Subject: Palletizing arm station for our catalogue

We sell packing machines to small food and parcel plants. Many of them still stack cartons by hand. We want a collaborative palletizing arm station that serves two pallet places, one filled while the other is changed. We expect to sell 200 a year.

It must handle 20 kg cartons, from 400 x 300 x 200 mm upward, six a minute. Pallets are 1,200 x 1,000 mm and 150 mm high, and loads must reach 2.4 m above the floor. Each carton should be weighed as it is moved, and a missing pallet must be noticed. Some customers will fit their own gripper, so the arm must end in an ISO 9409-1-50-4-M6 flange.

Floor space is short: 4.5 m wide and 1.6 m deep with both pallets in place, not counting the arm's sweep. Plants rearrange their lines, so the station may not be bolted down. It must pass a 1.8 m wide opening, with quick dismantling allowed, and move on an ordinary pallet truck (forks 540 mm wide outside, each 160 mm wide, 85 mm high when lowered). With two pallets it may weigh 500 kg.

Supply is one 230 V, 16 A socket, with 3.3 kW as the limit, and shop air at 6 bar. The halls are dusty and get splashed, so we need IP54.

People will work beside it without a fence. A stop or a power cut must not drop the carton, and a trapped person must be freed while the drives are dead.

We aim at a building cost of 20,000 euros. How and where the pieces are made is up to you.

## Design

**What the far corner asks**

1. **The worst carton sets the geometry.** A pallet in the corner of the base has its farthest carton centre 1,570 mm from the arm's turning axis. The wrist carries the gripper 138 mm ahead and 167 mm aside, so the fourth axis must get 1,423 mm out. The cups hang 324 mm below it. The lowest carton top is at 350 mm, the highest at 2,400 mm.

2. **An arm on a short lift.** The links are 1,000 and 716 mm, and the shoulder is 1,630 mm high with the lift down.
   - Fixed there, the cups reach 1,630 + √(1,716² - 1,423²) - 324 = 2,265 mm, which is too low.
   - A fixed column 135 mm taller reaches the top, but at the first layer the fourth axis gets only 1,324 mm out.
   - A longer arm on the low column needs 207 mm more to bring a 200 mm high carton in over its neighbours. That adds more than 50 N m to a shoulder with 41 N m in reserve.
   - A gantry must span both pallets, and its legs stand in the truck's way.

   A 432 mm lift raises the cups' limit to 2,697 mm, so a 200 mm high carton can still come in over its neighbours. The lift moves between layers.

**Standing free on a shop floor**

3. **The column stands in its own cabinet, between the pallets.** A separate cabinet 600 mm wide would make the station 4.61 m wide. The cabinet is 380 mm wide and 960 mm long.

4. **Guide beams are also outriggers.** A 500 kg limit leaves little for ballast. Two 100 mm square tubes locate the pallets and carry feet 1,925 mm from the middle. On the pallets' sides the tipping line moves from about 0.4 to 0.78 m from the turning axis; the nearest is then the front one, at 0.56 m. Three bolts free each beam, which leaves a base 1,620 mm wide. The rear plate has two fork ways, and the truck lifts under 130 mm deep girders.

**Six joints from three modules**

5. **Hollow strain wave modules.** Each holds motor, reducer, brake and two encoders, and the harness runs through its middle. The first two joints share the large module, though the first lifts no weight, and the three wrist joints share the small one. This saves designs, tooling and spares, which serves the cost aim. Level cartons don't need the fifth axis; it allows brief tilting and other grippers.

| Joint | Asked at full stretch | Motor x ratio x 70% |
|---|---|---|
| J1 | no weight; braking held under 450 N m | 8.2 x 160 x 0.7 = 918 N m |
| J2 | about 874 N m, estimated; payload alone 20 x 9.81 x 1.854 = 364 | 918 N m, rated 915 |
| J3 | about 338 N m, estimated | 4.3 x 120 x 0.7 = 361 N m, rated 360 |
| J4 | 29.2 kg x 9.81 x 0.138 = 40 N m | rated 52 N m |
| J5, J6 | almost none with the cups down | rated 52 N m |

   J2's brake holds 8 x 160 = 1,280 N m. J1's roller bearing takes 1,400 N m of tilt against roughly 900.

6. **Cast housings, turned tubes.** The T-shaped housings are A356 aluminium, sand-cast on one core. At 200 a year, or 600 for the wrist, pressure dies would weigh on each piece. The arm tubes are 6061, turned from thick tube. The upper one is thinnest near the elbow, with a 3.5 mm wall: about 420 N m / 43,500 mm³ = 10 MPa, or some 30 MPa at the edge of a screw hole, against about 95 MPa that 6061-T6 bears in fatigue. Links plug together on a shoulder, with a clocking dowel and radial screws under a rubber band.

**A lift that stays up**

7. **Steel column, two rails, one ball screw.** The column is 160 x 160 x 5 mm tube, and at full stretch its bending costs 874,000 x 662 / (210,000 x 12.0 million) x 1,854 = 0.4 mm at the wrist. Stretched forward, arm and column put about 1,050 N m on four blocks 216 mm apart in height, so 2.4 kN each against 26.5 kN.

8. **Drive and brakes.** About 142 kg rises, or 1.4 kN. The motor's 3.2 N m, geared 40:24 onto a 10 mm lead, gives about 3 kN at 90%; the lift is rated 2.5 kN. A belt could break, so a second brake sits on the screw itself. It holds 8 N m where the load asks 2.2.

9. **The gap over the roof.** With a plain carriage plate the top plate would come down to 2 mm above the cabinet. Two legs on the carriage plate meet the stops 118 mm earlier and leave 120 mm, so that an arm fits in. A head needs 300 mm (ISO 13854), so over the 180 mm between the two the drive is limited to 20 mm/s, and stops when its force changes by 100 N. This stretch takes 9 s on the way down, once for each pallet.

**Holding, weighing and letting go**

10. **Eighteen 40 mm cups.** At 0.6 bar of vacuum they pull 18 x 75.4 = 1,360 N, against 196 N of carton. This leaves room for leaky board. The gripper is an extrusion whose hollow is the vacuum chamber, with the ejector inside. Its supply valve is open without current, so a stop keeps the vacuum. A power cut can stop the hall's compressor too, so the ejector needs an air tank behind a check valve, to last until the carton is set down. At a guessed 100 l of free air a minute and a fall from 6 to 4 bar, that is 50 l of tank for each minute. The true flow, the minutes needed and a place for the tank are to be worked out. A load cell above it weighs the carton.

11. **Stopping and freeing.** The tool is limited to 2 m/s. A stop brakes on a ramp, then cuts power after 1 s and closes all brakes. A hold-to-run button opens one chosen arm brake from a separate supply while the drives stay dead. The lift is wound with a hexagon key under the roof lid.

12. **Lines.** Power and signals hang in a loop in the cabinet, climb the column and pass through the joints, with a plug at each module. Air lines and the load cell's cable run outside in a 30 mm conduit on four clips. Its free loop limits J6 to 180° either way.

**Making**

- Base and cabinet: laser-cut and bent steel, welded. Most of the base's threads are drilled and tapped in jigs.
- Mast and carriage: welded first; rail and block seats are milled afterwards, because welding moves them.
- Joint inner pieces: turned 6061 and C45, and carriers laser-cut from 6061.
- Bands and collars: moulded rubber. Harness guides: nylon powder.
- Bought: reducers, motors, brakes, encoders, bearings, rails, screw, electrics, cups and pallets.

**Assembly and service**

1. Weld and coat the base; fit feet and beams.
2. Bolt on the mast, then fit screw, screw brake, column, head plate, motor and belt.
3. Fit the electrics on their backplate, and lower the cabinet over everything.
4. Build and test each joint module on the bench.
5. Build the arm from its foot outward, then fit load cell and gripper.
6. A joint is changed by its plugs, bands and radial screws, with its cap left on. The screw brake comes off downward, reached through a hatch in the deck.

**Check against the brief**

| Target | Verdict |
|---|---|
| 20 kg | To be tested. J2 has only 4% in hand on estimated masses, and J3 6%. Both loads are to be summed from the pieces before release; if they come out above the rated torques, the arm must get lighter or the motors stronger |
| Carton and pallet sizes, 2.4 m | Met: 2.70 m at the far corner. The first layer there needs the inward grip described below |
| Six a minute | To be tested. About 7 m of travel takes 3.5 s at 2 m/s, leaving 6.5 s for ramps, picking and placing. Whether the pace holds while the scanners slow the arm for a pallet change is open |
| Weighing | To be tested: the air lines pull on the gripper past the load cell. The accuracy needed is to be asked of you |
| Missing pallet | Met: a sensor on each side, 110 mm up |
| Tool flange | Met: screws, 31.5 mm recess, pin hole and the standard's 63 mm outer rim. The rim is turned on the flange, 6 mm high, because a gripper that centres on it wouldn't fit a plain face |
| 4.5 x 1.6 m | Met: 4.01 x 1.44 m over feet and mains cable |
| 1.8 m opening | Met: 1.62 m without beams |
| Pallet truck | The forks fit: each way is 200 mm wide, with 104 mm under the girders. Balance on them is to be tested |
| 500 kg | To be tested: estimated at 430 kg with pallets, but a rough sum of the pieces comes nearer 490 kg. In both, pallets of the size asked for save about 2 x 29 x (1 - 1.20 / 1.83) = 20 kg against the larger ones named below. The rough sum leaves 10 kg for scanners, battery and air tank, which they will likely exceed, so the target may be missed. Other parts must get lighter too, and which ones is to be worked out |
| Not bolted down | Tipping at rest: met, as (430 - 38) x 9.81 x 0.56 = about 2,150 N m hold against 874 N m of arm and carton. To be tested: sliding and tipping in a hard stop |
| 230 V, 16 A, 3.3 kW | To be tested: 3,300 / 230 = 14.3 A, but the 3 kW arm supply and the 1 kW lift at full load together would draw more, so the controller must be set to cap the whole draw at 3.3 kW, at some cost in speed |
| 6 bar air | Met: the ejector is rated for it |
| IP54 | To be tested |
| No fence, carton held | No fence: missed. A 20 kg carton at 2 m/s hits too hard, so safety laser scanners must slow and stop arm and lift as people come near, which costs cycle time. Their number, places and distances are to be worked out. Carton held: to be tested after a stop; missed in a power cut until the air tank is fitted |
| Person freed | To be tested after a stop; missed in a power cut, because the brake release needs the mains. A 24 V battery must feed it, the controller, the touch panel and the servo drive, which switches the lift's brakes; its size is to be worked out |
| 20,000 euros | Not costed: the bought pieces must be quoted and the made ones reckoned before release. Shared modules, sand castings and laser-cut steel serve it |

Trade-offs I accept, except the roof gap, which stays open:

- The roof gap stays a residual risk. The drive stops only after 100 N, but a face may be pressed with 65 N at most (ISO/TS 15066). So the scanners must halt the lift on this stretch while anyone can reach the gap, or a safety edge must go under the top plate. The force is measured with a force gauge on the first station, and the manual warns of it. With the lift stopped 120 mm over the roof, the fourth axis gets √(1,716² - 956²) = 1,425 mm out at the first layer, only 2 mm more than it must, so the farthest cartons are gripped 20 mm inward of their middles.
- Tilting a carton takes the wrist over its rated torque (J4 to about 80 N m with a 200 mm high carton, under its 107 N m peak), so tilts stay brief and within 30°.
- The plastic pallets supplied are 1,200 x 1,000 mm and 150 mm high. On larger ones, of 1,480 x 1,236 mm, an outer strip would be out of reach.
- The base housing has thick places beside thinner walls, so the first casting is to be sectioned or X-rayed.

You will find no scanners, battery or air tank in the model that follows, nor the lighter parts that must make up for them. All of these, the load sums for J2 and J3 and the costing hold up its release.

design.py (build123d, millimetres) builds the pieces and their assembly, and ends with product, the parts list, where each made piece names the folder of its shop programs. Its other words: bodies: what moves as one, the first standing still; joins: how the copies of a body hold; joints: a tree, each at 0 in the pose drawn; stops: copies that meet at the end of a range; couples: gears, screws, belts and cables; cables: drawn only; order: each copy with the way it comes from, and how far; show: about six seconds of the product at work; beside: lies by the product; yearly: how many are made in a year; spec: the ratings, loads, sizes and flows of such a product; drives: what moves each axis; tools: tool points with their payload; unit: two parts of one bought reducer or screw; tolerances: datums, sizes and fits that matter, by piece. Part 1 of 5:

FILE: design.py
"""Collaborative palletizing station: a six-axis 20 kg arm on a lifting column, in a control cabinet between two pallet places."""

import math
from collections import defaultdict
from types import SimpleNamespace as Sizes

from build123d import *


# ---------------------------------------------------------------- standard parts
PITCH = {3: 0.5, 4: 0.7, 5: 0.8, 6: 1, 8: 1.25, 10: 1.5, 12: 1.75, 16: 2}  # ISO 261
CLEAR = {3: 3.4, 4: 4.5, 5: 5.5, 6: 6.6, 8: 9, 10: 11, 12: 13.5, 16: 17.5}  # ISO 273, medium
CAP_HEAD = {3: 5.5, 4: 7, 5: 8.5, 6: 10, 8: 13, 10: 16, 12: 18}  # ISO 4762
CAP_KEY = {3: 2.5, 4: 3, 5: 4, 6: 5, 8: 6, 10: 8, 12: 10}
LOW_KEY = {3: 2, 4: 2.5, 5: 3, 6: 4}  # ISO 7380 and ISO 10642
SUNK_HEAD = 2.24  # ISO 10642: head diameter over thread diameter
SUNK_BELOW = 0.3  # a countersunk head lies this far under its face
NUT = {4: (7, 3.2), 10: (16, 8.4), 16: (24, 14.8)}  # ISO 4032: across flats, height
THIN_NUT = 8  # ISO 4035 M16
CLINCH = Sizes(hole=5.4, body=7.9, high=2, shank=0.9)  # self-clinching nut M4
G18, G14 = Sizes(d=9.73, pitch=0.907), Sizes(d=13.16, pitch=1.337)  # ISO 228 G1/8 and G1/4
CORD = 2  # O-ring cord
GROOVE = Sizes(wide=2.8, deep=1.7)  # its groove, measured from the bore that it seals in
LEAD_IN = 0.5
PULL_DOWEL = Sizes(d=6, over=0.01, hole=5.98, thread=4, deep=6)  # ISO 8735, m6, with a thread to pull it by; its hole is reamed for a press fit

# ---------------------------------------------------------------- base
DECK_Z, DECK_T = 240, 6
FRONT_X, REAR_X, DECK_Y = -620, 730, 492
EAR_Y = 810  # the ears that take the guide beams
SKIRT_Z, SKIRT_T, FRONT_T = 35, 4, 10
BEAM = Sizes(side=100, wall=3, corner=6, start=515, end=1972, cap=3)
BEAM_PLAY = 3  # beside and over a beam in its welded socket; the set bolts take it up
POCKET = Sizes(inner=345, outer=505, top=130, pad=20)  # recess of a front foot
BEAM_BOLT_Y, BEAM_BOLT_Z = (565, 650, 735), 192
WING_FOOT_Y = 1925
BEAM_BLOCK = 80  # tapped block of the outer foot
SENSOR = Sizes(x=-470, z=110, hole=14, block=30, t=10)  # behind a hole in the side plate; it sees the corner of any pallet from 120 high
FORK_WAY = Sizes(inner=90, outer=290)  # in the rear plate; a pallet truck lifts the station by its girders
SPANNER_WAY = 135  # in the rear plate, at each rear foot
GIRDER_X, GIRDER_H = (-200, 300), 130
RIB_Y = 125  # two ribs between the girders carry the mast
HATCH = Sizes(x=-40, side=160, corner=20, lap=20, screws=180)  # in the deck, behind the service panel: a hand reaches through it to the underside of the screw brake
BASE_WAY = Sizes(d=40, y=400, z=195)  # cable way under the deck
DECK_WAY = Sizes(x=480, y=-40, lead=4, pitch=20)  # the pallet sensors' leads pierce its grommet
FOOT_SMALL, FOOT_LARGE = 80, 160
FOOT_STUD_Z, FOOT_PAD = 165, 7
PLATFORM = Sizes(long=1200, wide=1000, high=150, wall=5, edge=14, gap=1, toe=(30, 24))
FORK = Sizes(pitch=400, wide=230, high=110)  # fork ways under a platform
CONE = Sizes(mouth=90, tip=50, along=225)  # hollow props of its top

SKIRT_TOP = DECK_Z - DECK_T
SLOT_X = FRONT_X + FRONT_T  # front of the beams' slot
SLOT = BEAM.side + BEAM_PLAY
EAR_X = SLOT_X + SLOT + SKIRT_T
BEAM_X = SLOT_X + SLOT - BEAM.side / 2
BEAM_Z = SKIRT_TOP - BEAM_PLAY - BEAM.side / 2
FOOT_Y = (POCKET.inner + POCKET.outer) / 2

# ---------------------------------------------------------------- cabinet
CABINET = Sizes(front=-260, rear=700, half=190, top=1270, slope=260, t=1.5, lip=28, seam=0.5)  # it is set on sealant
NEAR_LIP = Sizes(x=(-225, -20, 665), y=-173)  # its screws; it points inward
FAR_LIP = Sizes(x=(-40, 370, 660), y=206)  # its screws; it points outward
FAR_LIP_X = -100
LID = Sizes(x=275, long=260, wide=190, lap=20, screws=(236, 166))  # in the roof, over the lift's belt
DOOR = Sizes(left=33, right=607, bottom=301, top=1214, corner=298, deep=22, gap=3)
HINGE = Sizes(inset=14, back=12, block=(24, 22, 20), washer=2, pin=8, shoulder=8, sunk=3, play=0.8)  # concealed pin hinge
LOCK = Sizes(x=512, z=735, hole=22, tongue=70)
TONGUE_RAMP = Sizes(long=30, wide=8, rise=3.2)  # round the tip of the lock's tongue; it draws the door onto the gasket
DOOR_STOP = Sizes(long=500, lip=24, z=620)
DOOR_FRAME = Sizes(out=23, inward=43, deep=32)  # a rebate behind the door's edge, measured from the opening; its corners are welded shut
UPSTAND = Sizes(inset=38, t=2, high=25, bend=6, seam=0.5)  # it stands on the frame and presses into the door's gasket
DOOR_GASKET = Sizes(wide=12, t=8)  # squeezed 30%
COVER_GASKET = Sizes(t=3, fitted=2, inset=1)  # foam under roof lid and service panel
PANEL = Sizes(half=176, bottom=283, top=996, lap=30)
PANEL_SCREWS = [(side * y, z) for side in (-1, 1) for y, z in ((96, 984), (162, 944), (162, 640), (162, 336), (96, 295))]
ROOF_SCREW_Z = 1258
GROMMET = Sizes(d=10, y=(-128, -161), z=268)
GAUGE_Z = 1114  # vacuum switch
RATING = Sizes(x=-130, z=1137, side=150, holes=135, t=1)
VENT = Sizes(x=-130, z=634, side=148.5, cut=125, proud=8, louvres=11)
OUTLET = Sizes(x=480, z=860)  # outlet filter in the far side
AIR_UNIT = Sizes(x=-228, out=36, z=447, pitch=84, body=50, high=44, bowl=48, bowl_long=106, bowl_thread=36, screws=64, outlet=120)
VALVE = Sizes(x=-125, z=496, screws=22, wide=64, high=40, deep=36)
SCREEN = Sizes(wide=274, high=196, cut=(240, 160), screws=(258, 180), along=140, bezel=6, deep=40)  # 10 inch touch panel on the slope
STOP_BUTTON = Sizes(y=-110, along=300)
RELEASE_BUTTON = Sizes(y=110, along=300)  # while it is held, one axis can be moved by hand without drive power
MAIN_SWITCH = Sizes(y=-90, z=880)
MAINS = Sizes(y=-90, z=330, earth=400)
EARTH_LUG = Sizes(t=1.2, long=18)
WELD_STUD = Sizes(x=110, z=420, flange=0.8, long=10)  # earths the door
BUSH = Sizes(d=22, long=16)  # the threaded bush of a panel switch
SWITCH_HOLE, GLAND_HOLE = 22.3, 20.3  # IEC 60947-5-1 D22, and M20
BACKPLATE = Sizes(left=185, step=300, flange=345, right=680, top=990, t=3, lip=30, mast_z=(380, 660, 940), deck_x=(380, 645))
DIN_RAIL = Sizes(x=480, z=700, long=380, screws=360, wide=35, high=7.5)  # EN 60715
DIN_UNITS = {"Terminal blocks": (335, 48, 45), "Safety relay": (378, 22.5, 110), "Control supply": (422, 55, 100), "Contactor": (478, 45, 85),
             "Second contactor": (528, 45, 85), "Mains filter": (580, 50, 70), "Circuit breaker": (630, 36, 70)}  # x, width, depth
DIN_HIGH = 90
SUPPLY = Sizes(x=385, z=480, wide=178, high=278, deep=64)
CONTROLLER = Sizes(x=585, z=480, wide=160, high=240, deep=80)
SERVO_DRIVE = Sizes(x=430, z=875, wide=60, high=170, deep=160)
SHUNT = Sizes(x=530, z=880, wide=70, high=150, deep=45)
ARM_CONTACTOR = Sizes(x=625, z=880, wide=60, high=70, deep=60)
RELEASE_SUPPLY = Sizes(x=335, z=860, wide=70, high=100, deep=35)
SHELF = Sizes(z=1000, deep=90, half=60, t=3)  # the cables' loop hangs from it
UNIT_EAR = 14  # mounting flange of these units

# ---------------------------------------------------------------- lift
STROKE = 432
TOP_PLATE = Sizes(side=270, t=20, z=1390, corner=8, way=100, pcd=125, screws=8, first=37.5)
COLUMN = Sizes(side=160, wall=5, corner=10, bottom=503, head=20, gap=8)  # the gap in the roof takes the welding scatter of cabinet and mast
CARRIAGE = Sizes(t=14, stock=15, seat=60, half=135, bottom=300, high=428, leg=118, legs=(50, 102))  # its two legs meet the stops while the top plate is 120 over the roof, so that an arm fits in
RAIL = Sizes(y=105, bottom=405, long=760, wide=23, high=22, waist=16.6, pitch=60, holes=13, sink=9)  # size 25
BLOCK = Sizes(z=(465, 681), high=40, gap=5.5, wide=48, long=84, steel=58, holes=35)
RAIL_BAR = Sizes(wide=30, high=30, shoulder=4)
MAST = Sizes(deep=100, wide=250, wall=5, corner=10, top=1165, cap=15, cap_stock=20)
MAST_FOOT = Sizes(front=70, rear=320, half=145, t=20, stock=22)  # the pad under it is as large; both are faced after welding
MAST_SCREWS = [(x, side * y) for side in (-1, 1) for x, y in ((105, 125), (295, 125), (295, 45))]
HEAD_PLATE = Sizes(front=83, rear=272, half=112, t=15)
HEAD_SCREWS = [(x, y) for x in (190, 240) for y in (-95, 95)]
HEAD_DOWELS = [(215, y) for y in (-75, 75)]  # reamed with the mast's cap once the screw runs true
LIFT_DOWEL = 24
BALL_SCREW = Sizes(d=25, lead=10, bottom=292, journal=20, neck=57, end=17, end_long=28, tail=248, offset=35)
SCREW_BRAKE = Sizes(od=88, t=17, pcd=76, screw=(4, 20), seat=17, flat=7, torque=8, grams=560)
BRAKE_PILOT = Sizes(play=0.1, deep=2)  # in the mast's foot, bored with the foot bearing's way
BRAKE_POCKET = Sizes(d=100, deck=96, way=10)  # through pad and deck, so that the brake comes off downward; the pad has a way for its lead
BALL_NUT = Sizes(d=40, long=85, flange=62, flange_t=12, flat=48, pcd=51, angles=(45, 90, 135, 225, 270, 315))  # DIN 69051
NUT_BRACKET = Sizes(z=443, high=40, half=45, deep=65, screws=(66, 20), dowels=36)
SUPPORT = Sizes(pilot=57, flange=66, t=15, pcd=70)  # fixed bearing unit FK20
FOOT_SUPPORT = Sizes(flange=68, t=11, pilot=57, deep=9, way=57.4, sink=6.5, ring=(20, 30, 14))  # floating bearing unit FF20; it is set to the nut by 0.2 at most, half of the brake disc's room
CIRCLIP = Sizes(groove=19, wide=1.3, t=1.2, d=24, gap=3, land=3)  # DIN 471 for a 20 mm shaft; drawn without its lugs
SERVO = Sizes(side=80, long=185, pilot=70, pcd=90, shaft=19, out=40, flange=8)  # 80 mm servo flange
WINDING_SCREW = Sizes(d=6, long=12, thread=16)  # in the shaft's DIN 332 centre, under the roof lid: with the brakes released a hexagon key winds the lift with 1.4 N m
MOTOR_PLATE = Sizes(front=205, rear=382, half=60, t=10, screws=[(x, y) for x in (224, 256) for y in (-42, 42)])
BELT = Sizes(pitch=5, teeth=113, wide=15, screw=40, motor=24, back=1.17, land=0.57, depth=2.16)  # HTD 5M
PULLEY = Sizes(face=17, flange=1.5, hub=8)
WIPER = Sizes(side=236, corner=12, t=3, grip=0.2, play=0, hole=16)  # it hugs the column and shifts with it between roof and retainer, which touch it without a squeeze; its holes lie round the spacers, so that it can't turn
WIPER_RETAINER = Sizes(side=228, studs=212, stud=4, stud_long=12, spacer=(4.5, 10))  # it hangs on four flush studs in the roof
KEY_LONG = 20
BUFFER = Sizes(d=20, high=20, x=92, y=60)
HARD_STOP = Sizes(x=87, y=92, gap=1)  # two bolts take the carriage before the top plate meets the roof
LIMIT = Sizes(y=56, z=468, screws=30, wide=18, long=40, high=28)  # they see the nut bracket
LOOP = Sizes(x=-205, inner=-15, bottom=393, conduit_y=-20, harness_y=30)  # hanging loop of cable and conduit
COLUMN_FLOOR = Sizes(z=553, t=3, play=0.2)  # welded in all round, it closes column and arm from below; its glands hold the loop's moving leg
LOOP_GLANDS = Sizes(conduit=40, harness=20, play=0.3)  # M40 and M20
HARNESS_CLAMP = Sizes(r=38, angle=-30, od=20, high=14, ear=20, t=4)  # on the top plate; it holds the harness under J1's plug

CARRIAGE_X = COLUMN.side / 2 + CARRIAGE.t  # the seats of the rail blocks, milled after welding
RAIL_X = CARRIAGE_X + BLOCK.high
MAST_X = RAIL_X + RAIL_BAR.high
SCREW_X = CARRIAGE_X + BALL_SCREW.offset
BRACKET_FACE = COLUMN.side / 2 + CARRIAGE.stock - SCREW_X  # from the ball screw to the carriage plate
MAST_Z = DECK_Z + 2 * MAST_FOOT.t
HEAD_Z = MAST.top + MAST.cap + HEAD_PLATE.t
PULLEY_Z = MAST.top + BALL_SCREW.neck  # lower flanges of both pulleys
PULLEY_LONG = PULLEY.hub + 2 * PULLEY.flange + PULLEY.face
PLATE_TOP = TOP_PLATE.z + TOP_PLATE.t
BRAKE_Z = MAST_Z - MAST_FOOT.t + BRAKE_PILOT.deep

# ---------------------------------------------------------------- arm
TURN, UPPER_RISE, FOREARM_RISE, GRIPPER_YAW = 3.5, 34.5, -48, -45
UPPER_ARM, FOREARM = 1000, 716
SEAM = 1  # between links that turn on each other

# Sockets: a spigot stops on the shoulder, radial screws (at edge from the mouth) hold it, and the socket's dowel clocks it in an open slot; a band in the rebate hides them.
LARGE_SOCKET = Sizes(bore=174, depth=17, edge=10, rebate=184, screw=(5, 12), screws=20)
MEDIUM_SOCKET = Sizes(bore=148, depth=17, edge=10, rebate=157, screw=(5, 12), screws=12)
SMALL_SOCKET = Sizes(bore=104, depth=15, edge=9, rebate=112, screw=(4, 10), screws=8)
SHOULDER_SOCKET = Sizes(bore=150, depth=26, edge=13, rebate=166, screw=(6, 16), screws=12)
UPPER_END_SOCKET = Sizes(bore=134, depth=24, edge=12, rebate=146, screw=(5, 12), screws=12)
FOREARM_SOCKET = Sizes(bore=126, depth=26, edge=13, rebate=138, screw=(5, 12), screws=12)
SOCKET_DOWEL = 12
SPIGOT_PLAY = 0.06
BAND_STRETCH, COLLAR_STRETCH = 0.8, 3  # they are moulded this much smaller than their seats
DOWEL_SLOT = Sizes(play=0.04, long=2)  # for a dowel that only clocks
CAP = Sizes(high=6, rim=7, skirt=12.5, wall=6, boss=10, boss_z=8, screw=10, screw_z=4.5, seal_z=9.5, disc=2)  # its screws end blind in the boss
CAST_STOCK = 2
SEAL = Sizes(section=6, wide=5, seat=1, lip=0.2)  # rotary lip seal of a joint; its seat is a step in the housing's bore
CODE = Sizes(hub=4.5, t=2.5, air=1, ring=6, set_screw=(3, 6))  # the encoder's two code rings
CARRIER_T, SPACER, PAD_SQUEEZE = 4, 3, 0.5  # the plate that carries tail bearing and reader and cools the board
BOARD_T = 1.6
WAVE_SPRING = Sizes(free=2.5, fitted=1, press=0.3)
LAND_WALL = 5  # left round the reducer's ring and the cap's land where the branch opens
LEDGE = Sizes(bore=152, t=6, rim=170, pad=(154, 2))  # in the housings of J1 and J2: the carrier's rim lies on it, on a gap pad, and gives it the drive's heat
CAP_LINER = Sizes(t=0.5, play=1)  # between the cap's disc and the power terminals

# The harness is two cores and a signal cable: 6 mm2 to J3, and 1.5 mm2 behind J3's 10 A fuse. Up to the arm's foot it has a sheath
TRUNK, WRIST_CORE, SIGNAL_CABLE, SHEATH = 4.2, 2.4, 3, 12
# It is parted at a keyed plug on each output flange and in J3's branch. Its wires (48 V, ground, signals) have their poles in a plug and their lanes, as angles, in an output tube
TRUNK_LINE = Sizes(name="Trunk", wires=(TRUNK, TRUNK, SIGNAL_CABLE), lanes=(60, -60, 180), poles=(1, -1, 0), pitch=6, long=47, wide=12, high=12, plug=8, amps=50)
WRIST_LINE = Sizes(name="Wrist", wires=(WRIST_CORE, WRIST_CORE, SIGNAL_CABLE), lanes=(60, 180, -60), poles=(-1, 0, 1), pitch=3.3, long=28, wide=8, high=8, plug=4, amps=15)
LINE_SOCKET = Sizes(base=2, gap=7, wall=0.8, screw=(3, 6), thread=5, pad=(16, 2))  # its screw lies between the joint's own wires and the plug
# In an output tube the wires twist between two rubber grips: one turns with the tube's mouth, the other stands still in a liner
WIRE_GRIP = Sizes(long=10, squeeze=0.8)
GUIDE = Sizes(play=0.5, wall=1, lip=0.7, hub=3, arm=5, eye=(6.4, 9), lift=0.5, air=0.2)


def joint_size(**sizes):
    """One size of joint module. z runs from the housing's front face to the rear; the places follow from the stack of parts."""
    j = Sizes(**sizes)
    j.bore = j.socket.bore
    j.seat_z = j.out_z + j.gear.front  # the reducer's flange on the motor cup
    j.ring_z = j.seat_z + j.cup_flange  # the motor cup on the housing's ring
    j.input_z = j.seat_z + j.gear.input
    j.stack_z = j.input_z + j.collar
    j.stack_end = j.stack_z + j.motor.stack
    j.floor_z = j.stack_end + j.motor.winding + 2.5
    j.back_z = j.floor_z + 10
    j.hub_z = j.back_z + j.brake.t + 0.5
    j.carrier_z = j.back_z + j.post
    j.code_z = j.carrier_z - BOARD_T - CODE.air  # face of both code rings
    j.board_z = j.carrier_z + CARRIER_T + SPACER
    j.sleeve = j.gear.body + 6
    j.seal = j.bore + 2 * SEAL.seat
    j.proud = (j.gear.dowel[1] - j.cup_flange) / 2  # of each dowel in the reducer
    j.ledge_z = j.carrier_z - LEDGE.pad[1] + PAD_SQUEEZE
    j.wire_bore = j.tube[0] - 2 * j.tube[1]
    j.guide_bore = j.wire_bore - 2 * (GUIDE.play + GUIDE.wall)
    j.brake.seat = j.bearing[0] - 1
    j.brake.flat = j.brake.seat / 2 - 0.8
    return j


# Drive boards. What stands on one is (x, y, the angle at which its lead leaves); a notch is (angle, from radius, width).
# Terminals stand on top, where a driver reaches them from the cap. The plugs under a board have leads long enough to be plugged before it is lowered.
BUS_TERMINAL = Sizes(wide=17.5, deep=7.6, high=9.3, entry=3, pitch=3.5)  # 48 V, ground, safe 48 V and the bus pair
POWER_TERMINAL = Sizes(side=10, high=6, pins=4.435, pin=1.85)
LUG = Sizes(t=1, tongue=9, barrel=6, sleeve=6.9, straight=15, out=10.5, down=14)  # the board's notches keep the sleeves of the angle lugs from turning
LUG_ROOM = 3  # the carrier's windows are this much wider than those notches
PLUGS = {"motor": (11.8, 8.5, 16.5), "brake": (6, 4.5, 8), "encoder": (18, 4.5, 8)}  # width, depth and height
MOTOR_PINS = Sizes(pitch=3.96, hole=1.7)  # JST VH
LARGE_BOARD = Sizes(name="Large", d=124, hole=26, pcd=104, link=(38, 0, 0), centre=(24, 0, 180), plugs={"brake": (21, 51, 90), "encoder": (22, -49, 270)},
                    power={"motor": [(0, 47, 90), (-47, 0, 180), (0, -47, 270)], "link": [(42, 17, 0), (42, -17, 0)], "centre": [(27, 24, 222), (27, -24, 138)]},
                    notches=[(0, 49, 46), (90, 54, 9), (180, 54, 9), (270, 54, 9)], pad=(20, 24), pads=[(0, 29.5, 90), (-29.5, 0, 0), (0, -29.5, 90)], guide_arms=(135, 225))
SMALL_BOARD = Sizes(name="Small", d=88, hole=16, pcd=72, link=(27, 0, 0), centre=(17, 0, 180), plugs={"motor": (-35, 0, 180), "brake": (0, 37, 90), "encoder": (0, -37, 270)},
                    power={}, notches=[(0, 35, 22)], pad=(15, 44), pads=[(-20.5, 0, 0)], guide_arms=(45, 315))

# The reducers are catalogue cup sets in cases that their maker turns to fit these barrels. gear.set is the diameter of a set's circular spline and its length.
# At J1 to J3 that spline is the rear of the case's full-size front, and the flexspline's cup runs forward from it to the output disc; teeth and rollers are left out
# gear.mean is the torque that a set bears without a break, gear.tilt the moment that its roller bearing does. All motors are wound for 0.16 N m/A.
LARGE = joint_size(  # J1 and J2
    name="Large", barrel=186, socket=LARGE_SOCKET, out_z=5, web=12, cup_flange=6, ring=14, cup=140, collar=5,
    gear=Sizes(size=50, set=(170, 64), ratio=160, mean=1096, tilt=1400, od=172, nose=172, flange=61, pcd=158, screw=(6, 80), screws=16, dowel=(6, 16), body=140, front=72, back=7, input=16,
               bore=46, shaft=55, out=128, out_pcd=108, out_screw=(6, 25), out_screws=16, end=64, end_pcd=55, end_screw=(4, 50), end_screws=6, grams=(6550, 2300, 550)),
    motor=Sizes(od=130, stack=38, winding=6.5, air=98, bore=82, rim=2.5, torque=8.2, watts=2700, grams=(1650, 600)),
    brake=Sizes(od=88, t=17, pcd=76, screw=(4, 20), torque=8, grams=560), bearing=(40, 52, 7), shaft_bore=33, tube=(32, 3), tail=(30, 37, 4), nut=Sizes(size=6, pitch=1.5, od=45, high=7),
    post=28, board=LARGE_BOARD, lead_r=57.5, lead=4.2, lead_angles=(90, 180, 270), ledge=True, line=TRUNK_LINE, lane_r=6.5, socket_r=36, rated=915, peak=1300, speed=120)
MEDIUM = joint_size(  # J3
    name="Medium", barrel=160, socket=MEDIUM_SOCKET, out_z=4, web=10, cup_flange=5, ring=12, cup=122, collar=3,
    gear=Sizes(size=40, set=(135, 53), ratio=120, mean=586, tilt=700, od=146, nose=146, flange=45, pcd=135, screw=(5, 60), screws=12, dowel=(5, 14), body=118, front=60, back=6.5, input=15,
               bore=36, shaft=44, out=108, out_pcd=90, out_screw=(6, 20), out_screws=12, end=54, end_pcd=45, end_screw=(4, 35), end_screws=4, grams=(3450, 1200, 350)),
    motor=Sizes(od=115, stack=25, winding=6, air=87, bore=72, rim=2.5, torque=4.3, watts=1300, grams=(880, 330)),
    brake=Sizes(od=80, t=14, pcd=68, screw=(4, 16), torque=4, grams=400), bearing=(30, 42, 7), shaft_bore=23, tube=(22, 3), tail=(20, 27, 4), nut=Sizes(size=4, pitch=1, od=32, high=6),
    post=25, board=LARGE_BOARD, lead_r=50, lead=3.6, lead_angles=(90, 180, 270), ledge=False, line=WRIST_LINE, lane_r=3.2, socket_r=30, rated=360, peak=700, speed=148)
SMALL = joint_size(  # J4 to J6
    name="Small", barrel=114, socket=SMALL_SOCKET, out_z=4, web=8, cup_flange=4, ring=10, cup=78, collar=3,
    gear=Sizes(size=20, set=(70, 34), ratio=100, mean=64, tilt=190, od=98, nose=74, flange=8, pcd=88, screw=(4, 20), screws=8, dowel=(4, 12), body=74, front=19, back=25.5, input=31.5,
               bore=21, shaft=26, out=62, out_pcd=46, out_screw=(4, 16), out_screws=8, end=40, end_pcd=34, end_screw=(3, 25), end_screws=4, grams=(640, 230, 100)),
    motor=Sizes(od=70, stack=18, winding=5, air=51, bore=40, rim=2, torque=1.25, watts=300, grams=(270, 112)),
    brake=Sizes(od=56, t=12, pcd=47, screw=(3, 12), torque=1.2, grams=150), bearing=(25, 37, 7), shaft_bore=20, tube=(19, 3), tail=(17, 23, 4), nut=Sizes(size=3, pitch=1, od=28, high=5),
    post=23, board=SMALL_BOARD, lead_r=30.5, lead=1.8, lead_angles=(96, 105, 114), ledge=False, line=WRIST_LINE, lane_r=2.4, socket_r=32.5, rated=52, peak=107, speed=186)

# T-shaped housings: length without the cap, the branch's height, its diameter at the axis and at its end, and its reach
BASE_HOUSING = Sizes(joint=LARGE, long=221, branch_z=124, root=177, branch=186, reach=112, socket=LARGE_SOCKET, blend=2.5)
SHOULDER_HOUSING = Sizes(joint=LARGE, long=202, branch_z=101, root=178, branch=181, reach=143, socket=SHOULDER_SOCKET, blend=6)
ELBOW_HOUSING = Sizes(joint=MEDIUM, long=167, branch_z=84, root=148, branch=148, reach=112, socket=UPPER_END_SOCKET, blend=3.5)
WRIST_HOUSING = Sizes(joint=SMALL, long=133, branch_z=61, root=107, branch=114, reach=76, socket=SMALL_SOCKET, blend=3.5)
ELBOW = Sizes(bend=83, start=160, end=144, wall=6, reach=144)
ARM_FOOT = Sizes(d=238, rim=24, high=95, bore=168, pcd=210, screws=6, pocket=32, pocket_r=127, notch=36, notch_angle=60, dowel=8)  # it is set on sealant, as is the top plate
NOTCH_GROMMET = Sizes(inner=90, long=24, squeeze=0.5)
UPPER_TUBE = Sizes(root=149, waist=131, mouth=136, bored=440, bore=124)  # the bore, which narrows from its mouth over the bored length
FOREARM_TUBE = Sizes(waist=101, flare=113, mouth=116, bored=420, bore=94)
SHOULDER_COLLAR, UPPER_END_COLLAR, FOREARM_COLLAR = (187, 172), (156, 150), (151, 142)  # dark bands: diameters at both ends
CONDUIT = 30
CLIP = Sizes(height=22, wide=14, foot=(46, 22), screws=32, seat=75, lugs=54)
UPPER_CLIPS, FOREARM_CLIPS = (290, 640), (230, 500)  # from the joint's axis

ELBOW_FACE = ELBOW.bend + MEDIUM_SOCKET.depth
UPPER_START = SHOULDER_HOUSING.reach - SHOULDER_SOCKET.depth
UPPER_LONG = UPPER_ARM - ELBOW_HOUSING.reach + UPPER_END_SOCKET.depth - UPPER_START
FOREARM_START = ELBOW.reach - FOREARM_SOCKET.depth
FOREARM_LONG = FOREARM - WRIST_HOUSING.reach + SMALL_SOCKET.depth - FOREARM_START

# ---------------------------------------------------------------- tool
TOOL_FLANGE = Sizes(high=40, floor=12, pcd=50, pilot=31.5, rim=63, rim_high=6, pin=6, socket_z=22, socket_angle=275)  # ISO 9409-1-50-4-M6
LAMP = Sizes(z=20, aside=26, head=8, long=10)  # two status lamps beside the socket
ADAPTER = Sizes(d=72, t=17, spigot=4)
LOAD_CELL = Sizes(d=72, high=36, hub=34, proud=2, pcd=60, screws=8)
NECK = Sizes(d=28, bore=13, high=50, flange=62, flange_t=6, pcd=46, screw=(12, 55), sink=(20, 13), dowel=(4, 12), dowels=21)
BAR = Sizes(long=254, wide=130, high=55, wall=5, floor=6, ports=(114, 39), port_boss=12, corner=3, groove=(6, 2.5))
GRIPPER_PLATE = Sizes(long=104, wide=126, t=10, screws=(84, BAR.ports[0]))  # its screws end blind in the bar's bosses
END_COVER = 17
AIR_PORT = Sizes(z=9.5, deep=14)  # in the inlet cover
GASKET, GASKET_FREE = 1.2, 1.5  # depth of its recess in the cover, and its thickness: 20% squeeze
RECESS = Sizes(rim=1.5, corner=4, play=0.2)
CUPS = Sizes(columns=6, rows=3, along=47, across=43, d=40, high=45, hex=7)
EJECTOR = Sizes(d=25, spigot=16, long=6, play=0.3)  # its spigots are drawn over their O-rings
AIR_PORT_Y = (-26, 0, 26)  # vacuum sense, ejector supply, blow-off
PAYLOAD = 20  # at the cups, besides the gripper


# ================================================================ modelling aids
MIN, MID, MAX = Align.MIN, Align.CENTER, Align.MAX
RISING, HANGING = (MID, MID, MIN), (MID, MID, MAX)


def frame(origin, z, x):
    return Location(Plane(origin, x_dir=x, z_dir=z))


def polar(radius, angle, z=0):
    return Vector(radius * math.cos(math.radians(angle)), radius * math.sin(math.radians(angle)), z)


def circle_of(pcd, count, z=0, start=0):
    return [polar(pcd / 2, start + 360 * k / count, z) for k in range(count)]


def grid_of(across, along, z=0):
    return [Vector(x * across / 2, y * along / 2, z) for x in (-1, 1) for y in (-1, 1)]


def both_sides(values):
    return [side * value for side in (-1, 1) for value in values]


def radial(radius, angle, z):
    """A place on a round face, looking outward."""
    return frame(polar(radius, angle, z), polar(1, angle), (0, 0, 1))


def from_below(points):
    return [Pos(p) * Rot(180, 0, 0) for p in points]


def half_section(*corners):
    """The outline of a round piece from (radius, z) corners; a third number chamfers that corner."""
    with BuildSketch(Plane.XZ) as sketch:
        Polygon(*[corner[:2] for corner in corners], align=None)
        for r, z, size in [corner for corner in corners if len(corner) == 3]:
            chamfer(sketch.vertices().sort_by_distance((r, z, 0))[0], size)
    return sketch.sketch


def ring_section(inner, outer, low, high):
    return half_section((inner / 2, low), (outer / 2, low), (outer / 2, high), (inner / 2, high))


def seal_groove(radius, bore, z):
    """Corners of an O-ring groove in a spigot, in the order of rising z."""
    root, half = bore / 2 - GROOVE.deep, GROOVE.wide / 2
    return [(radius, z - half), (root, z - half), (root, z + half), (radius, z + half)]


def drilled(d, depth):
    Cylinder(d / 2, depth, align=HANGING, mode=Mode.SUBTRACT)


def tapped(d, depth):
    """A blind thread, with its core hole three pitches deeper."""
    drilled(d, depth)
    drilled(round(d - PITCH[d], 1), depth + 3 * PITCH[d])


def countersunk(d, depth):
    CounterSinkHole(CLEAR[d] / 2, SUNK_HEAD * d / 2 + SUNK_BELOW, depth, 90)


def flange(start, end, high, t, angle=90, way=1):
    """A flange on the edge start-end of a sheet that lies from z = 0 to way * t, to the left of that edge. Inner radius t; high is the outer size."""
    start, end = Vector(*start), Vector(*end)
    along = (end - start).normalized()
    out = along.cross(Vector(0, 0, 1))
    turn = math.radians(angle)
    spot = lambda r, a, s=0: start + out * (r * math.sin(a) + s * math.cos(a)) + Vector(0, 0, way * (2 * t - r * math.cos(a) + s * math.sin(a)))
    leg = high - 2 * t * math.tan(turn / 2)
    with BuildLine() as rim:
        ThreePointArc(spot(2 * t, 0), spot(2 * t, turn / 2), spot(2 * t, turn))
        Polyline(spot(2 * t, turn), spot(2 * t, turn, leg), spot(t, turn, leg), spot(t, turn))
        ThreePointArc(spot(t, turn), spot(t, turn / 2), spot(t, 0))
        Line(spot(t, 0), spot(2 * t, 0))
    extrude(Face(rim.wire()), amount=(end - start).length, dir=along)


def span(x, y, z, mode=Mode.ADD):
    """A box between the given pairs of coordinates."""
    with Locations((min(x), min(y), min(z))):
        Box(abs(x[1] - x[0]), abs(y[1] - y[0]), abs(z[1] - z[0]), align=MIN, mode=mode)


def sheet_between(x, y, mode=Mode.ADD):
    with Locations((min(x), min(y))):
        Rectangle(abs(x[1] - x[0]), abs(y[1] - y[0]), align=MIN, mode=mode)


def holes_at(d, points):
    with Locations(*[tuple(p)[:2] for p in points]):
        Circle(d / 2, mode=Mode.SUBTRACT)


def hexagon(across, z):
    with BuildSketch(Plane.XY.offset(z)) as sketch:
        RegularPolygon(across / 2, 6, major_radius=False)
    return sketch.sketch


# ================================================================ fasteners
def shank(d, length):
    tip = min(0.12 * d, 0.6)
    return [(d / 2, tip - length), (d / 2 - tip, -length), (0, -length)]


def make_cap_screw(d, length):
    with BuildPart() as screw:
        revolve(half_section((0, d), (CAP_HEAD[d] / 2, d, d / 10), (CAP_HEAD[d] / 2, 0), (d / 2, 0), *shank(d, length)), Axis.Z)
        extrude(hexagon(CAP_KEY[d], d), amount=-0.55 * d, mode=Mode.SUBTRACT)
    return screw.part


def make_countersunk_screw(d, length):
    head = SUNK_HEAD * d / 2
    with BuildPart() as screw:
        revolve(half_section((0, 0), (head, 0), (d / 2, d / 2 - head), *shank(d, length)), Axis.Z)
        extrude(hexagon(LOW_KEY[d], 0), amount=-0.44 * d, mode=Mode.SUBTRACT)
    return screw.part


def make_button_screw(d, length):
    head, high = (0.95 if d < 6 else 0.875) * d, 0.55 * d
    with BuildPart() as screw:
        with BuildSketch(Plane.XZ):
            with BuildLine():
                Polyline((head, 0.15 * high), (head, 0), (d / 2, 0), *shank(d, length), (0, high), (0.42 * head, high))
                RadiusArc((0.42 * head, high), (head, 0.15 * high), 1.1 * head)
            make_face()
        revolve(axis=Axis.Z)
        extrude(hexagon(LOW_KEY[d], high), amount=-0.6 * high, mode=Mode.SUBTRACT)
    return screw.part


def make_hexagon_bolt(d, length):
    with BuildPart() as bolt:
        revolve(half_section((0, 0), (d / 2, 0), *shank(d, length)), Axis.Z)
        extrude(hexagon(NUT[d][0], 0), amount=0.64 * d)
    return bolt.part


def make_set_screw(d, length):
    with BuildPart() as screw:
        revolve(half_section((0, 0), (d / 2, 0), *shank(d, length)), Axis.Z)
        extrude(hexagon(d / 2, 0), amount=-2.4, mode=Mode.SUBTRACT)
    return screw.part


def make_nut(d, high):
    across = NUT[d][0]
    with BuildPart() as nut:
        extrude(hexagon(across, 0), amount=high)
        revolve(half_section((d / 2, 0), (0.6 * across, 0, 0.1 * across), (0.6 * across, high, 0.1 * across), (d / 2, high)), Axis.Z, mode=Mode.INTERSECT)
    return nut.part


def make_clinch_nut():
    with BuildPart() as nut:
        Cylinder(CLINCH.body / 2, CLINCH.high, align=RISING)
        Cylinder(CLINCH.hole / 2, CLINCH.shank, align=HANGING)
        Hole(2)
    return nut.part


def make_clinch_stud(d, length):
    """Its head is pressed flush into the sheet, whose far face is z = 0."""
    with BuildPart() as stud:
        Cylinder(d / 2, length, align=RISING)
        chamfer(stud.edges().sort_by(Axis.Z)[-1], 0.12 * d)
    return stud.part


def make_dowel(d, length):
    with BuildPart() as pin:
        Cylinder(d / 2, length, align=RISING)
        chamfer(pin.edges().filter_by(GeomType.CIRCLE), d / 10)
    return pin.part


def make_pull_dowel(length):
    p = PULL_DOWEL
    with BuildPart() as pin:
        add(make_dowel(p.d + p.over, length))
        with Locations((0, 0, length)):
            drilled(p.thread, p.deep)
    return pin.part


def make_o_ring(bore):
    """The O-ring that seals in this bore."""
    with BuildPart() as ring:
        Torus((bore - CORD) / 2, CORD / 2)
    return ring.part


def make_ring(inner, outer, high):
    with BuildPart() as ring:
        revolve(ring_section(inner, outer, 0, high), Axis.Z)
    return ring.part


def make_thin_bearing_ring(bearing, outer):
    """The row of balls is drawn as a rib on the inner ring."""
    bore, od, wide = bearing
    play = 0.03 if outer else 0
    land, ball = (bore + od) / 4 - 0.075 * (od - bore) + play, (bore + od) / 4 + 0.1 * (od - bore) + play
    low, high = 0.3 * wide - play, 0.7 * wide + play
    track = [(land, 0), (land, low), (ball, low), (ball, high), (land, high), (land, wide)]
    seat = od / 2 if outer else bore / 2
    with BuildPart() as ring:
        revolve(half_section(*track, (seat, wide, 0.3), (seat, 0, 0.3)), Axis.Z)
    return ring.part


# ================================================================ arm: sockets and housings
def socket_screws(s, radius):
    """Places of a socket's radial screws; its face lies on z = 0 and its bore below."""
    return [radial(radius, 360 * (k + 0.5) / s.screws, -s.edge) for k in range(s.screws)]


def socket_pin(s, radius):
    return radial(radius, 90, -s.edge)


def cut_socket(s, at):
    with BuildPart(mode=Mode.PRIVATE) as cutter:
        revolve(half_section((0, -s.depth), (s.bore / 2, -s.depth), (s.bore / 2, -LEAD_IN), (s.bore / 2 + LEAD_IN, 0), (0, 0)), Axis.Z)
        revolve(ring_section(s.rebate, s.rebate + 22, -s.depth, 0), Axis.Z)
    with Locations(at):
        add(cutter.part, mode=Mode.SUBTRACT)
    wall = (s.rebate - s.bore) / 2 + 1
    with Locations(*[at * place for place in socket_screws(s, s.rebate / 2)]):
        countersunk(s.screw[0], wall)
    with Locations(at * socket_pin(s, s.rebate / 2)):
        drilled(PULL_DOWEL.hole, wall)


def drill_spigot(s, at, wall=None):
    """Threads and dowel slot of the spigot that lies in socket s: through a tube's wall, else blind threads and a slot across the rim. The shoulder alone sets its depth."""
    d, length = s.screw
    cover, wide = (s.rebate - s.bore) / 2, PULL_DOWEL.d + DOWEL_SLOT.play
    with Locations(*[at * place for place in socket_screws(s, s.bore / 2)]):
        drilled(d, wall + 1) if wall else tapped(d, length - cover + 1.5)
    with BuildSketch(Plane(at * socket_pin(s, s.bore / 2))) as slot:
        with Locations(((DOWEL_SLOT.long - s.depth) / 2, 0)):
            SlotCenterToCenter(s.depth, wide) if wall else Rectangle(s.depth + wide, wide)
    extrude(slot.sketch, amount=-(wall or length + 2.5) - 1, mode=Mode.SUBTRACT)


def branch_face(h):
    return frame((h.reach, 0, h.branch_z), (1, 0, 0), (0, 0, 1))


def cap_screws(h, radius):
    return [radial(radius, angle, h.long - CAP.screw_z) for angle in (60, 180, 300)]


def branch_socket(j):
    """The place of the harness socket on a pad in J3's branch, over the reducer's ring."""
    return radial(j.bore / 2 + LAND_WALL + LINE_SOCKET.pad[1], 0, j.ring_z + j.ring / 2)


def housing_outside(h, past=0):
    end = h.root + (h.branch - h.root) * (h.reach + past) / (h.reach - h.socket.depth)
    with BuildPart() as branch:
        revolve(half_section((0, -h.reach), (h.root / 2, -h.reach), (end / 2, past), (0, past)), Axis.Z)
    with BuildPart() as body:
        with Locations((0, 0, -past)):
            Cylinder(h.joint.barrel / 2, h.long + 2 * past, rotation=(0, 0, 180), align=RISING)
        with Locations(branch_face(h) * Rot(0, 0, 90)):
            add(branch.part)
        fillet(body.edges().filter_by(GeomType.BSPLINE), h.blend)
    return body.part


def housing_room(h, past=1):
    """The hollow as cast, with stock on the bores; it runs past the three mouths."""
    j, s = h.joint, h.socket
    mouth, wide, land = j.bore / 2 - CAST_STOCK, j.bore / 2 + 1, h.long - CAP.skirt - 1.5
    ring, ring_end = j.sleeve / 2 - CAST_STOCK, j.ring_z + j.ring
    throat, belly = s.bore / 2 - 3, min(h.root / 2 - 6, wide - 4)
    under, top = j.ledge_z - LEDGE.t, j.ledge_z + CAST_STOCK
    rear = [(wide, land - 6), (mouth, land)]
    if j.ledge:
        rear = [(wide, under - 1.5), (LEDGE.bore / 2, under), (LEDGE.bore / 2, top), *([(wide, top + 1), *rear] if land - 6 > top + 1 else [(mouth, top + 1)])]
    flare = [(belly, -s.depth - 4 - (belly - throat)), (belly, -h.reach)] if belly > throat + 1 else [(throat, -h.reach)]
    with BuildPart() as passage:
        revolve(half_section((0, -h.reach), (0, past), (throat, past), (throat, -s.depth - 4), *flare), Axis.Z)
    with BuildPart() as branch:
        with Locations(branch_face(h) * Rot(0, 0, 90)):
            add(passage.part)
        # the branch leaves the reducer's ring, the ledge and the cap's land whole
        revolve(ring_section(4, j.bore + 2 * LAND_WALL, 0, ring_end + 1), Axis.Z, mode=Mode.SUBTRACT)
        revolve(ring_section(4, j.bore + 2 * LAND_WALL, rear[0][1] - 1, h.long), Axis.Z, mode=Mode.SUBTRACT)
        if h is ELBOW_HOUSING:
            with Locations(branch_socket(j)):
                Box(j.ring + 2, LINE_SOCKET.pad[0], LAND_WALL, align=HANGING, mode=Mode.SUBTRACT)
    with BuildPart() as room:
        with Locations(Rot(0, 0, 180)):
            add(revolve(half_section((0, -past), (mouth, -past), (mouth, j.ring_z - CAST_STOCK - 1), (ring, j.ring_z - CAST_STOCK), (ring, ring_end), (wide, ring_end + 0.5),
                                     *rear, (mouth, h.long + past), (0, h.long + past)), Axis.Z, mode=Mode.PRIVATE))
        add(branch.part)
    return room.part


def cap_land(h):
    """The bore from the cap's end goes down to here."""
    return h.joint.ledge_z if h.joint.ledge else h.long - CAP.skirt - 6


def make_housing(h):
    j = h.joint
    bore, seal, sleeve, land = j.bore / 2, j.seal / 2, j.sleeve / 2, cap_land(h)
    with BuildPart() as housing:
        add(housing_outside(h))
        add(housing_room(h), mode=Mode.SUBTRACT)
        revolve(half_section((0, 0), (seal + LEAD_IN, 0), (seal, LEAD_IN), (seal, SEAL.wide), (bore, SEAL.wide), (bore, j.ring_z), (sleeve, j.ring_z), (sleeve, j.ring_z + j.ring + 2),
                             (0, j.ring_z + j.ring + 2)), Axis.Z, mode=Mode.SUBTRACT)
        revolve(half_section((0, land), (bore, land), (bore, h.long - LEAD_IN), (bore + LEAD_IN, h.long), (0, h.long)), Axis.Z, mode=Mode.SUBTRACT)
        cut_socket(h.socket, branch_face(h))
        with Locations(*from_below(circle_of(j.gear.pcd, j.gear.screws, j.ring_z, 180 / j.gear.screws))):
            drilled(j.gear.screw[0], j.ring + 3)
        with Locations(*from_below([gear_dowel(j, j.ring_z)])):
            drilled(j.gear.dowel[0] + 0.2, j.proud + 2)
        with Locations(*cap_screws(h, j.barrel / 2)):
            countersunk(3, (j.barrel - j.bore) / 2 + 1)
        if h is ELBOW_HOUSING:
            with Locations(branch_socket(j)):
                tapped(LINE_SOCKET.screw[0], LINE_SOCKET.thread)
    return housing.part


def elbow_sweep(first, last, mouth, neck):
    """A quarter bend from radius first to last, between J3's axis (z) and the forearm's (x); mouth and neck are the (radius, distance) corners of its two ends."""
    bend = ELBOW.bend
    with BuildPart() as forearm_end:
        revolve(half_section((0, bend), (last, bend), *neck, (0, neck[-1][1])), Axis.Z)
    with BuildPart() as body:
        for k in range(9):
            share = k / 8
            with BuildSketch(Plane(Pos(bend, 0, bend) * Rot(0, -90 * share, 0) * Pos(-bend, 0, 0))):
                Circle(first + (last - first) * share * share * (3 - 2 * share))
        loft()
        revolve(half_section((0, bend), (first, bend), *mouth, (0, mouth[-1][1])), Axis.Z)
        with Locations(frame((0, 0, 0), (1, 0, 0), (0, 0, 1))):
            add(forearm_end.part)
    return body.part


def elbow_outside(past=0):
    return elbow_sweep(ELBOW.start / 2, ELBOW.end / 2, [(ELBOW.start / 2, ELBOW_FACE + past)], [(ELBOW.end / 2, ELBOW.reach + past)])


def elbow_room(past=1):
    first, throat = MEDIUM_SOCKET.bore / 2 - 3, FOREARM_SOCKET.bore / 2 - 3
    return elbow_sweep(first, ELBOW.end / 2 - ELBOW.wall, [(first, ELBOW_FACE + past)], [(throat, FOREARM_START - 4), (throat, ELBOW.reach + past)])


ELBOW_SOCKETS = Pos(0, 0, ELBOW_FACE), frame((ELBOW.reach, 0, 0), (1, 0, 0), (0, 0, 1))


def make_elbow():
    with BuildPart() as elbow:
        add(elbow_outside())
        add(elbow_room(), mode=Mode.SUBTRACT)
        cut_socket(MEDIUM_SOCKET, ELBOW_SOCKETS[0])
        cut_socket(FOREARM_SOCKET, ELBOW_SOCKETS[1])
    return elbow.part


def dowel_slot(x, d):
    with BuildSketch() as slot:
        with Locations((x, 0)):
            SlotCenterToCenter(DOWEL_SLOT.long, d + DOWEL_SLOT.play)
    return slot.sketch


def make_arm_foot():
    f, s = ARM_FOOT, LARGE_SOCKET
    with BuildPart() as foot:
        revolve(half_section((f.bore / 2, 0, 1), (f.d / 2, 0, 1), (f.d / 2, f.rim), (LARGE.barrel / 2, f.high - s.depth), (LARGE.barrel / 2, f.high), (f.bore / 2, f.high)), Axis.Z)
        cut_socket(s, Pos(0, 0, f.high))
        with Locations(*circle_of(2 * f.pocket_r, f.screws, f.rim, 30)):
            Cylinder(f.pocket, f.high, align=RISING, mode=Mode.SUBTRACT)
        with Locations(*circle_of(f.pcd, f.screws, f.rim, 30)):
            drilled(CLEAR[10], f.rim)
        with Locations(*from_below([(f.pcd / 2, 0, 0)])):
            drilled(f.dowel, 14)
        extrude(dowel_slot(-f.pcd / 2, f.dowel), amount=14, mode=Mode.SUBTRACT)
        with Locations(Rot(0, 0, f.notch_angle)):  # way out for the conduit
            Box(f.d, f.notch, f.notch, align=(MIN, MID, MIN), mode=Mode.SUBTRACT)
        with Locations(FOOT_VENT):
            drilled(12, (f.d - f.bore) / 2 + 1)
        with Locations(FOOT_EARTH):
            tapped(4, 10)
    return foot.part


FOOT_VENT, FOOT_EARTH = radial(ARM_FOOT.d / 2, 240, 13), radial(ARM_FOOT.d / 2, 256, 13)


def make_notch_grommet():
    """Split, to go round the conduit; the foot presses it onto the top plate."""
    g, side = NOTCH_GROMMET, ARM_FOOT.notch
    with BuildPart() as grommet:
        with BuildSketch(Plane.YZ.offset(g.inner)):
            sheet_between((-side / 2, side / 2), (0, side + g.squeeze))
            holes_at(CONDUIT, [(0, side / 2)])
        extrude(amount=g.long)
    return grommet.part


def make_vent_plug():
    with BuildPart() as plug:
        extrude(hexagon(16, 0), amount=6)
        Cylinder(6, 10, align=HANGING)
    return plug.part


def tube_sockets(long, first, last, turned=1):
    """The two sockets that an arm tube lies in, in the tube's own coordinates."""
    return Pos(0, 0, first.depth), frame((0, 0, long - last.depth), (0, 0, -1), (turned, 0, 0))


def clip_seat(taper, at):
    """The place of a conduit clip on top of a tube that tapers between two (radius, z) corners."""
    (r0, z0), (r1, z1) = taper
    slope = (r1 - r0) / (z1 - z0)
    return frame((0, -(r0 + slope * (at - z0)), at), (0, -1, -slope), (0, -slope, 1))

UPPER_TAPER = (UPPER_TUBE.root / 2, SHOULDER_SOCKET.depth + 6), (UPPER_TUBE.waist / 2, UPPER_LONG - 60)
FOREARM_TAPER = (FOREARM_SOCKET.bore / 2 - 0.5, FOREARM_SOCKET.depth + 6), (FOREARM_TUBE.waist / 2, FOREARM_LONG - 70)
UPPER_SEATS = [clip_seat(UPPER_TAPER, at - UPPER_START) for at in UPPER_CLIPS]
FOREARM_SEATS = [clip_seat(FOREARM_TAPER, at - FOREARM_START) for at in FOREARM_CLIPS]


def arm_tube(t, long, first, last, middle, seats, turned):
    root, end = (first.bore - SPIGOT_PLAY) / 2, (last.bore - SPIGOT_PLAY) / 2
    near, far = tube_sockets(long, first, last, turned)
    with BuildPart() as tube:
        revolve(half_section((t.mouth / 2, 0), (root, 0, LEAD_IN), (root, first.depth + 3), *middle, (end, long, LEAD_IN), (t.bore / 2, long), (t.bore / 2, t.bored)), Axis.Z)
        drill_spigot(first, near, (first.bore - t.mouth) / 2)
        drill_spigot(last, far, (last.bore - t.bore) / 2)
        with Locations(*[seat * Pos(side * CLIP.screws / 2, 0, 1) for seat in seats for side in (-1, 1)]):
            drilled(4, 18)
    return tube.part


def make_upper_arm_tube():
    s = UPPER_END_SOCKET
    middle = [*UPPER_TAPER, ((s.bore - SPIGOT_PLAY) / 2, UPPER_LONG - s.depth - 6)]
    return arm_tube(UPPER_TUBE, UPPER_LONG, SHOULDER_SOCKET, s, middle, UPPER_SEATS, 1)


def make_forearm_tube():
    s = SMALL_SOCKET
    shoulder = FOREARM_LONG - s.depth - 0.5
    middle = [*FOREARM_TAPER, (FOREARM_TUBE.flare / 2, shoulder - 3), (FOREARM_TUBE.flare / 2, shoulder), ((s.bore - SPIGOT_PLAY) / 2, shoulder)]
    return arm_tube(FOREARM_TUBE, FOREARM_LONG, FOREARM_SOCKET, s, middle, FOREARM_SEATS, -1)


def make_band(j):
    """Lies flush in the rebate of the socket that takes this joint's output flange."""
    with BuildPart() as band:
        revolve(ring_section(j.socket.rebate - BAND_STRETCH, j.barrel, -j.socket.depth, 0), Axis.Z)
    return band.part


def make_collar(s, diameters):
    """Covers a tube's screws and closes onto the tube with a lip."""
    (root, end), seat = diameters, (s.rebate - COLLAR_STRETCH) / 2
    with BuildPart() as collar:
        revolve(half_section((seat, -s.depth), (root / 2, -s.depth, 1), (root / 2, 6 - s.depth), (end / 2, 2.5, 1), (s.bore / 2, 2.5), (s.bore / 2, 0), (seat, 0)), Axis.Z)
    return collar.part


def make_conduit_clip():
    long, wide = CLIP.foot
    with BuildPart() as clip:
        span((-long / 2, long / 2), (-wide / 2, wide / 2), (-1, 5))
        with BuildSketch(Plane.YZ) as ring:
            with Locations((0, CLIP.height)):
                Circle(CONDUIT / 2 + 5)
                RectangleRounded(CLIP.lugs, 12, 2)
            with Locations((0, 4)):
                Rectangle(wide, CLIP.height / 2, align=(MID, MIN))
            holes_at(CONDUIT + 1, [(0, CLIP.height)])
        extrude(amount=CLIP.wide / 2, both=True)
        with Locations((0, 0, -CLIP.seat)):
            Cylinder(CLIP.seat, 2 * long, rotation=(0, 90, 0), mode=Mode.SUBTRACT)
        with Locations(*[(side * CLIP.screws / 2, 0, 5) for side in (-1, 1)]):
            countersunk(4, 7)
    return clip.part


# ================================================================ arm: inside a joint
def gear_circle(j, z):
    return circle_of(j.gear.pcd, j.gear.screws, z, 180 / j.gear.screws)


def output_circle(j, z):
    return circle_of(j.gear.out_pcd, j.gear.out_screws, z)


def input_circle(j, z):
    return circle_of(j.gear.end_pcd, j.gear.end_screws, z)


def gear_dowel(j, z):
    """It clocks reducer, motor cup and housing to each other."""
    return polar(j.gear.pcd / 2, 0, z)


def output_dowel(j, z):
    return polar(j.gear.out_pcd / 2, 180 / j.gear.out_screws, z)


def brake_circle(b, z):
    return circle_of(b.pcd, 3, z)


def post_circle(j, z):
    return circle_of(j.board.pcd, 4, z, 45)


def reader_screws(j, z):
    return circle_of(2 * (code_radius(j) + CODE.ring + 5), 2, z, 45)


def flange_socket(j):
    """The place of the harness socket in an output flange's dish."""
    return Pos(j.socket_r, 0, j.out_z - j.web) * Rot(180, 0, 0)


def output_thread(j):
    return j.gear.out_screw[1] - j.web + 1.5


def make_reducer_housing(j):
    """Circular spline and outer ring of the crossed roller bearing."""
    g, face = j.gear, j.out_z + 4
    step = [(g.nose / 2, j.seat_z - g.flange), (g.od / 2, j.seat_z - g.flange, 0.5)] if g.nose < g.od else []
    with BuildPart() as case:
        revolve(half_section((g.out / 2 + 0.4, face), (g.nose / 2, face, 0.8), *step, (g.od / 2, j.seat_z), (g.body / 2, j.seat_z), (g.body / 2, j.seat_z + g.back, 0.8),
                             (g.shaft / 2 + 0.4, j.seat_z + g.back), (g.shaft / 2 + 0.4, j.seat_z - 2), (g.out / 2 + 0.4, j.seat_z - 2)), Axis.Z)
        with Locations(*from_below(gear_circle(j, face))):
            drilled(CLEAR[g.screw[0]], j.seat_z - face)
            drilled(CAP_HEAD[g.screw[0]] + 1, j.seat_z - g.flange - face)
        with Locations(gear_dowel(j, j.seat_z)):
            drilled(g.dowel[0] + 0.2, j.proud + 1)
    return case.part


def make_reducer_output(j):
    g = j.gear
    with BuildPart() as disc:
        revolve(half_section((g.shaft / 2 + 0.4, j.out_z), (g.out / 2, j.out_z, 0.5), (g.out / 2, j.seat_z - 2.3), (g.shaft / 2 + 0.4, j.seat_z - 2.3)), Axis.Z)
        with Locations(*from_below(output_circle(j, j.out_z))):
            drilled(g.out_screw[0], output_thread(j))
        with Locations(*from_below([output_dowel(j, j.out_z)])):
            drilled(g.dowel[0] + 0.2, j.proud + 1)
    return disc.part


def make_wave_generator(j):
    g = j.gear
    step = j.seat_z + g.back + 0.4
    with BuildPart() as shaft:
        revolve(half_section((g.bore / 2, j.out_z + 1), (g.shaft / 2, j.out_z + 1), (g.shaft / 2, step), (g.end / 2, step), (g.end / 2, j.input_z, 0.4), (g.bore / 2, j.input_z)), Axis.Z)
        with Locations(*input_circle(j, j.input_z)):
            drilled(g.end_screw[0], g.input - g.back - 0.4)
    return shaft.part


def make_output_flange(j):
    """Its rim is the seal's track."""
    s, g, seat = j.socket, j.gear, j.tail[0] / 2 + 0.02
    spigot, rim, face, rear = (s.bore - SPIGOT_PLAY) / 2, j.seal / 2 - SEAL.section, -SEAM - s.depth, j.out_z + 3
    dish, web_z, pilot = spigot - s.screw[1] - 2.5, j.out_z - j.web, g.out / 2 + 0.015
    with BuildPart() as plate:
        revolve(half_section((seat, web_z, 0.3), (dish, web_z), (dish, face, 0.5), (spigot, face, LEAD_IN), (spigot, -SEAM), (rim, -SEAM), (rim, rear, 1),
                             (pilot, rear, LEAD_IN), (pilot, j.out_z), (seat, j.out_z, 0.3)), Axis.Z)
        with Locations(*output_circle(j, j.out_z)):
            drilled(CLEAR[g.out_screw[0]], j.web)
        with Locations(output_dowel(j, j.out_z)):
            drilled(g.dowel[0], j.web)
        drill_spigot(s, Pos(0, 0, -SEAM))
        with Locations(flange_socket(j)):
            tapped(LINE_SOCKET.screw[0], LINE_SOCKET.thread)
    return plate.part


def make_lip_seal(j):
    """Its lip is drawn as it is before the flange spreads it."""
    outer, inner, wide = j.seal / 2 + 0.04, j.seal / 2 - SEAL.section, SEAL.wide
    with BuildPart() as seal:
        revolve(half_section((inner + 0.6, 0), (outer, 0), (outer, wide, 0.4), (outer - 1.5, wide), (outer - 1.5, 1.5), (inner + 1.8, 1.5), (inner + 1.4, wide - 0.8), (inner - SEAL.lip, wide - 1.5)), Axis.Z)
    return seal.part


def tube_front(j):
    return j.out_z - j.web - j.nut.high - 1.5


def make_output_tube(j):
    """It carries the harness and the output's code ring: a nut draws its front shoulder onto the flange, and its tail runs in a bearing."""
    r, bore, end = j.tube[0] / 2, j.wire_bore / 2, j.tail[0] / 2
    front, shoulder, rear = tube_front(j), j.code_z - CODE.t, j.carrier_z + CARRIER_T
    with BuildPart() as tube:
        revolve(half_section((bore, front, 0.5), (end, front, 0.8), (end, j.out_z), (r, j.out_z), (r, shoulder), (end + 0.005, shoulder), (end + 0.005, rear, 0.3), (bore, rear, 0.5)), Axis.Z)
    return tube.part


def make_harness_guide(j):
    """A liner that stands still in the turning output tube. Its two eyes lie round spacers of the board, and its lip carries the fixed wire grip."""
    g, inner, top, reach = GUIDE, j.guide_bore / 2, j.carrier_z + CARRIER_T, j.board.pcd / 2
    outer, front, seat, rear = inner + g.wall, tube_front(j) + WIRE_GRIP.long + 2, j.carrier_z - WIRE_GRIP.long, j.board_z - g.air
    eyes = [polar(reach, angle, top) for angle in j.board.guide_arms]
    with BuildPart() as guide:
        revolve(half_section((inner, front), (outer, front, 0.4), (outer, top + g.lift), (outer + g.hub, top + g.lift), (outer + g.hub, rear), (inner, rear, 0.8),
                             (inner, seat), (inner - g.lip, seat), (inner, seat - 3)), Axis.Z)
        with Locations(*[Rot(0, 0, angle) for angle in j.board.guide_arms]):
            span((outer, reach), (-g.arm / 2, g.arm / 2), (top + g.lift, rear))
        with Locations(*eyes):
            Cylinder(g.eye[1] / 2, rear - top, align=RISING)
            Cylinder(g.eye[0] / 2, rear - top, align=RISING, mode=Mode.SUBTRACT)
    return guide.part


def wire_lanes(j):
    return [polar(j.lane_r, angle) for angle in j.line.lanes]


def make_wire_grip(j, bore):
    """The bore that it is pressed into shuts its slit holes on the wires."""
    with BuildPart() as grip:
        with BuildSketch():
            Circle((bore + WIRE_GRIP.squeeze) / 2)
            for d, lane in zip(j.line.wires, wire_lanes(j)):
                holes_at(d, [lane])
        extrude(amount=WIRE_GRIP.long)
    return grip.part


def plug_middle(line):
    """From the socket's screw to the middle of its plug; the joint's own wires enter as far away on the other side."""
    return (line.long + LINE_SOCKET.gap) / 4


def plug_outline(line, play):
    """One corner is cut off as its key."""
    wall = LINE_SOCKET.wall + play
    with BuildSketch(Plane.XY.offset(LINE_SOCKET.base)) as outline:
        with Locations((0, plug_middle(line))):
            Rectangle(line.wide - 2 * wall, (line.long - LINE_SOCKET.gap) / 2 - 2 * wall)
        chamfer(outline.vertices().sort_by_distance((line.wide, line.long, 0))[0], 1.5)
    return outline.sketch


def make_line_socket(line):
    s = LINE_SOCKET
    with BuildPart() as socket:
        Box(line.wide, line.long, line.high, align=RISING)
        span((-line.wide, line.wide), (-s.gap / 2, s.gap / 2), (s.base, line.high), Mode.SUBTRACT)
        Hole(CLEAR[s.screw[0]] / 2)
        extrude(plug_outline(line, 0), amount=line.high, mode=Mode.SUBTRACT)
    return socket.part


def make_line_plug(line):
    """In its socket's coordinates; its head carries the latch."""
    with BuildPart() as plug:
        extrude(plug_outline(line, 0.05), amount=line.high - LINE_SOCKET.base)
        span((-line.wide / 2, line.wide / 2), (LINE_SOCKET.gap / 2, line.long / 2), (line.high, line.high + line.plug))
    return plug.part


def make_tube_nut(j):
    """DIN 981."""
    n = j.nut
    with BuildPart() as nut:
        with BuildSketch():
            Circle(n.od / 2)
            holes_at(j.tail[0], [(0, 0)])
            with PolarLocations(n.od / 2, 4):
                Rectangle(4, 4, mode=Mode.SUBTRACT)
        extrude(amount=n.high)
    return nut.part
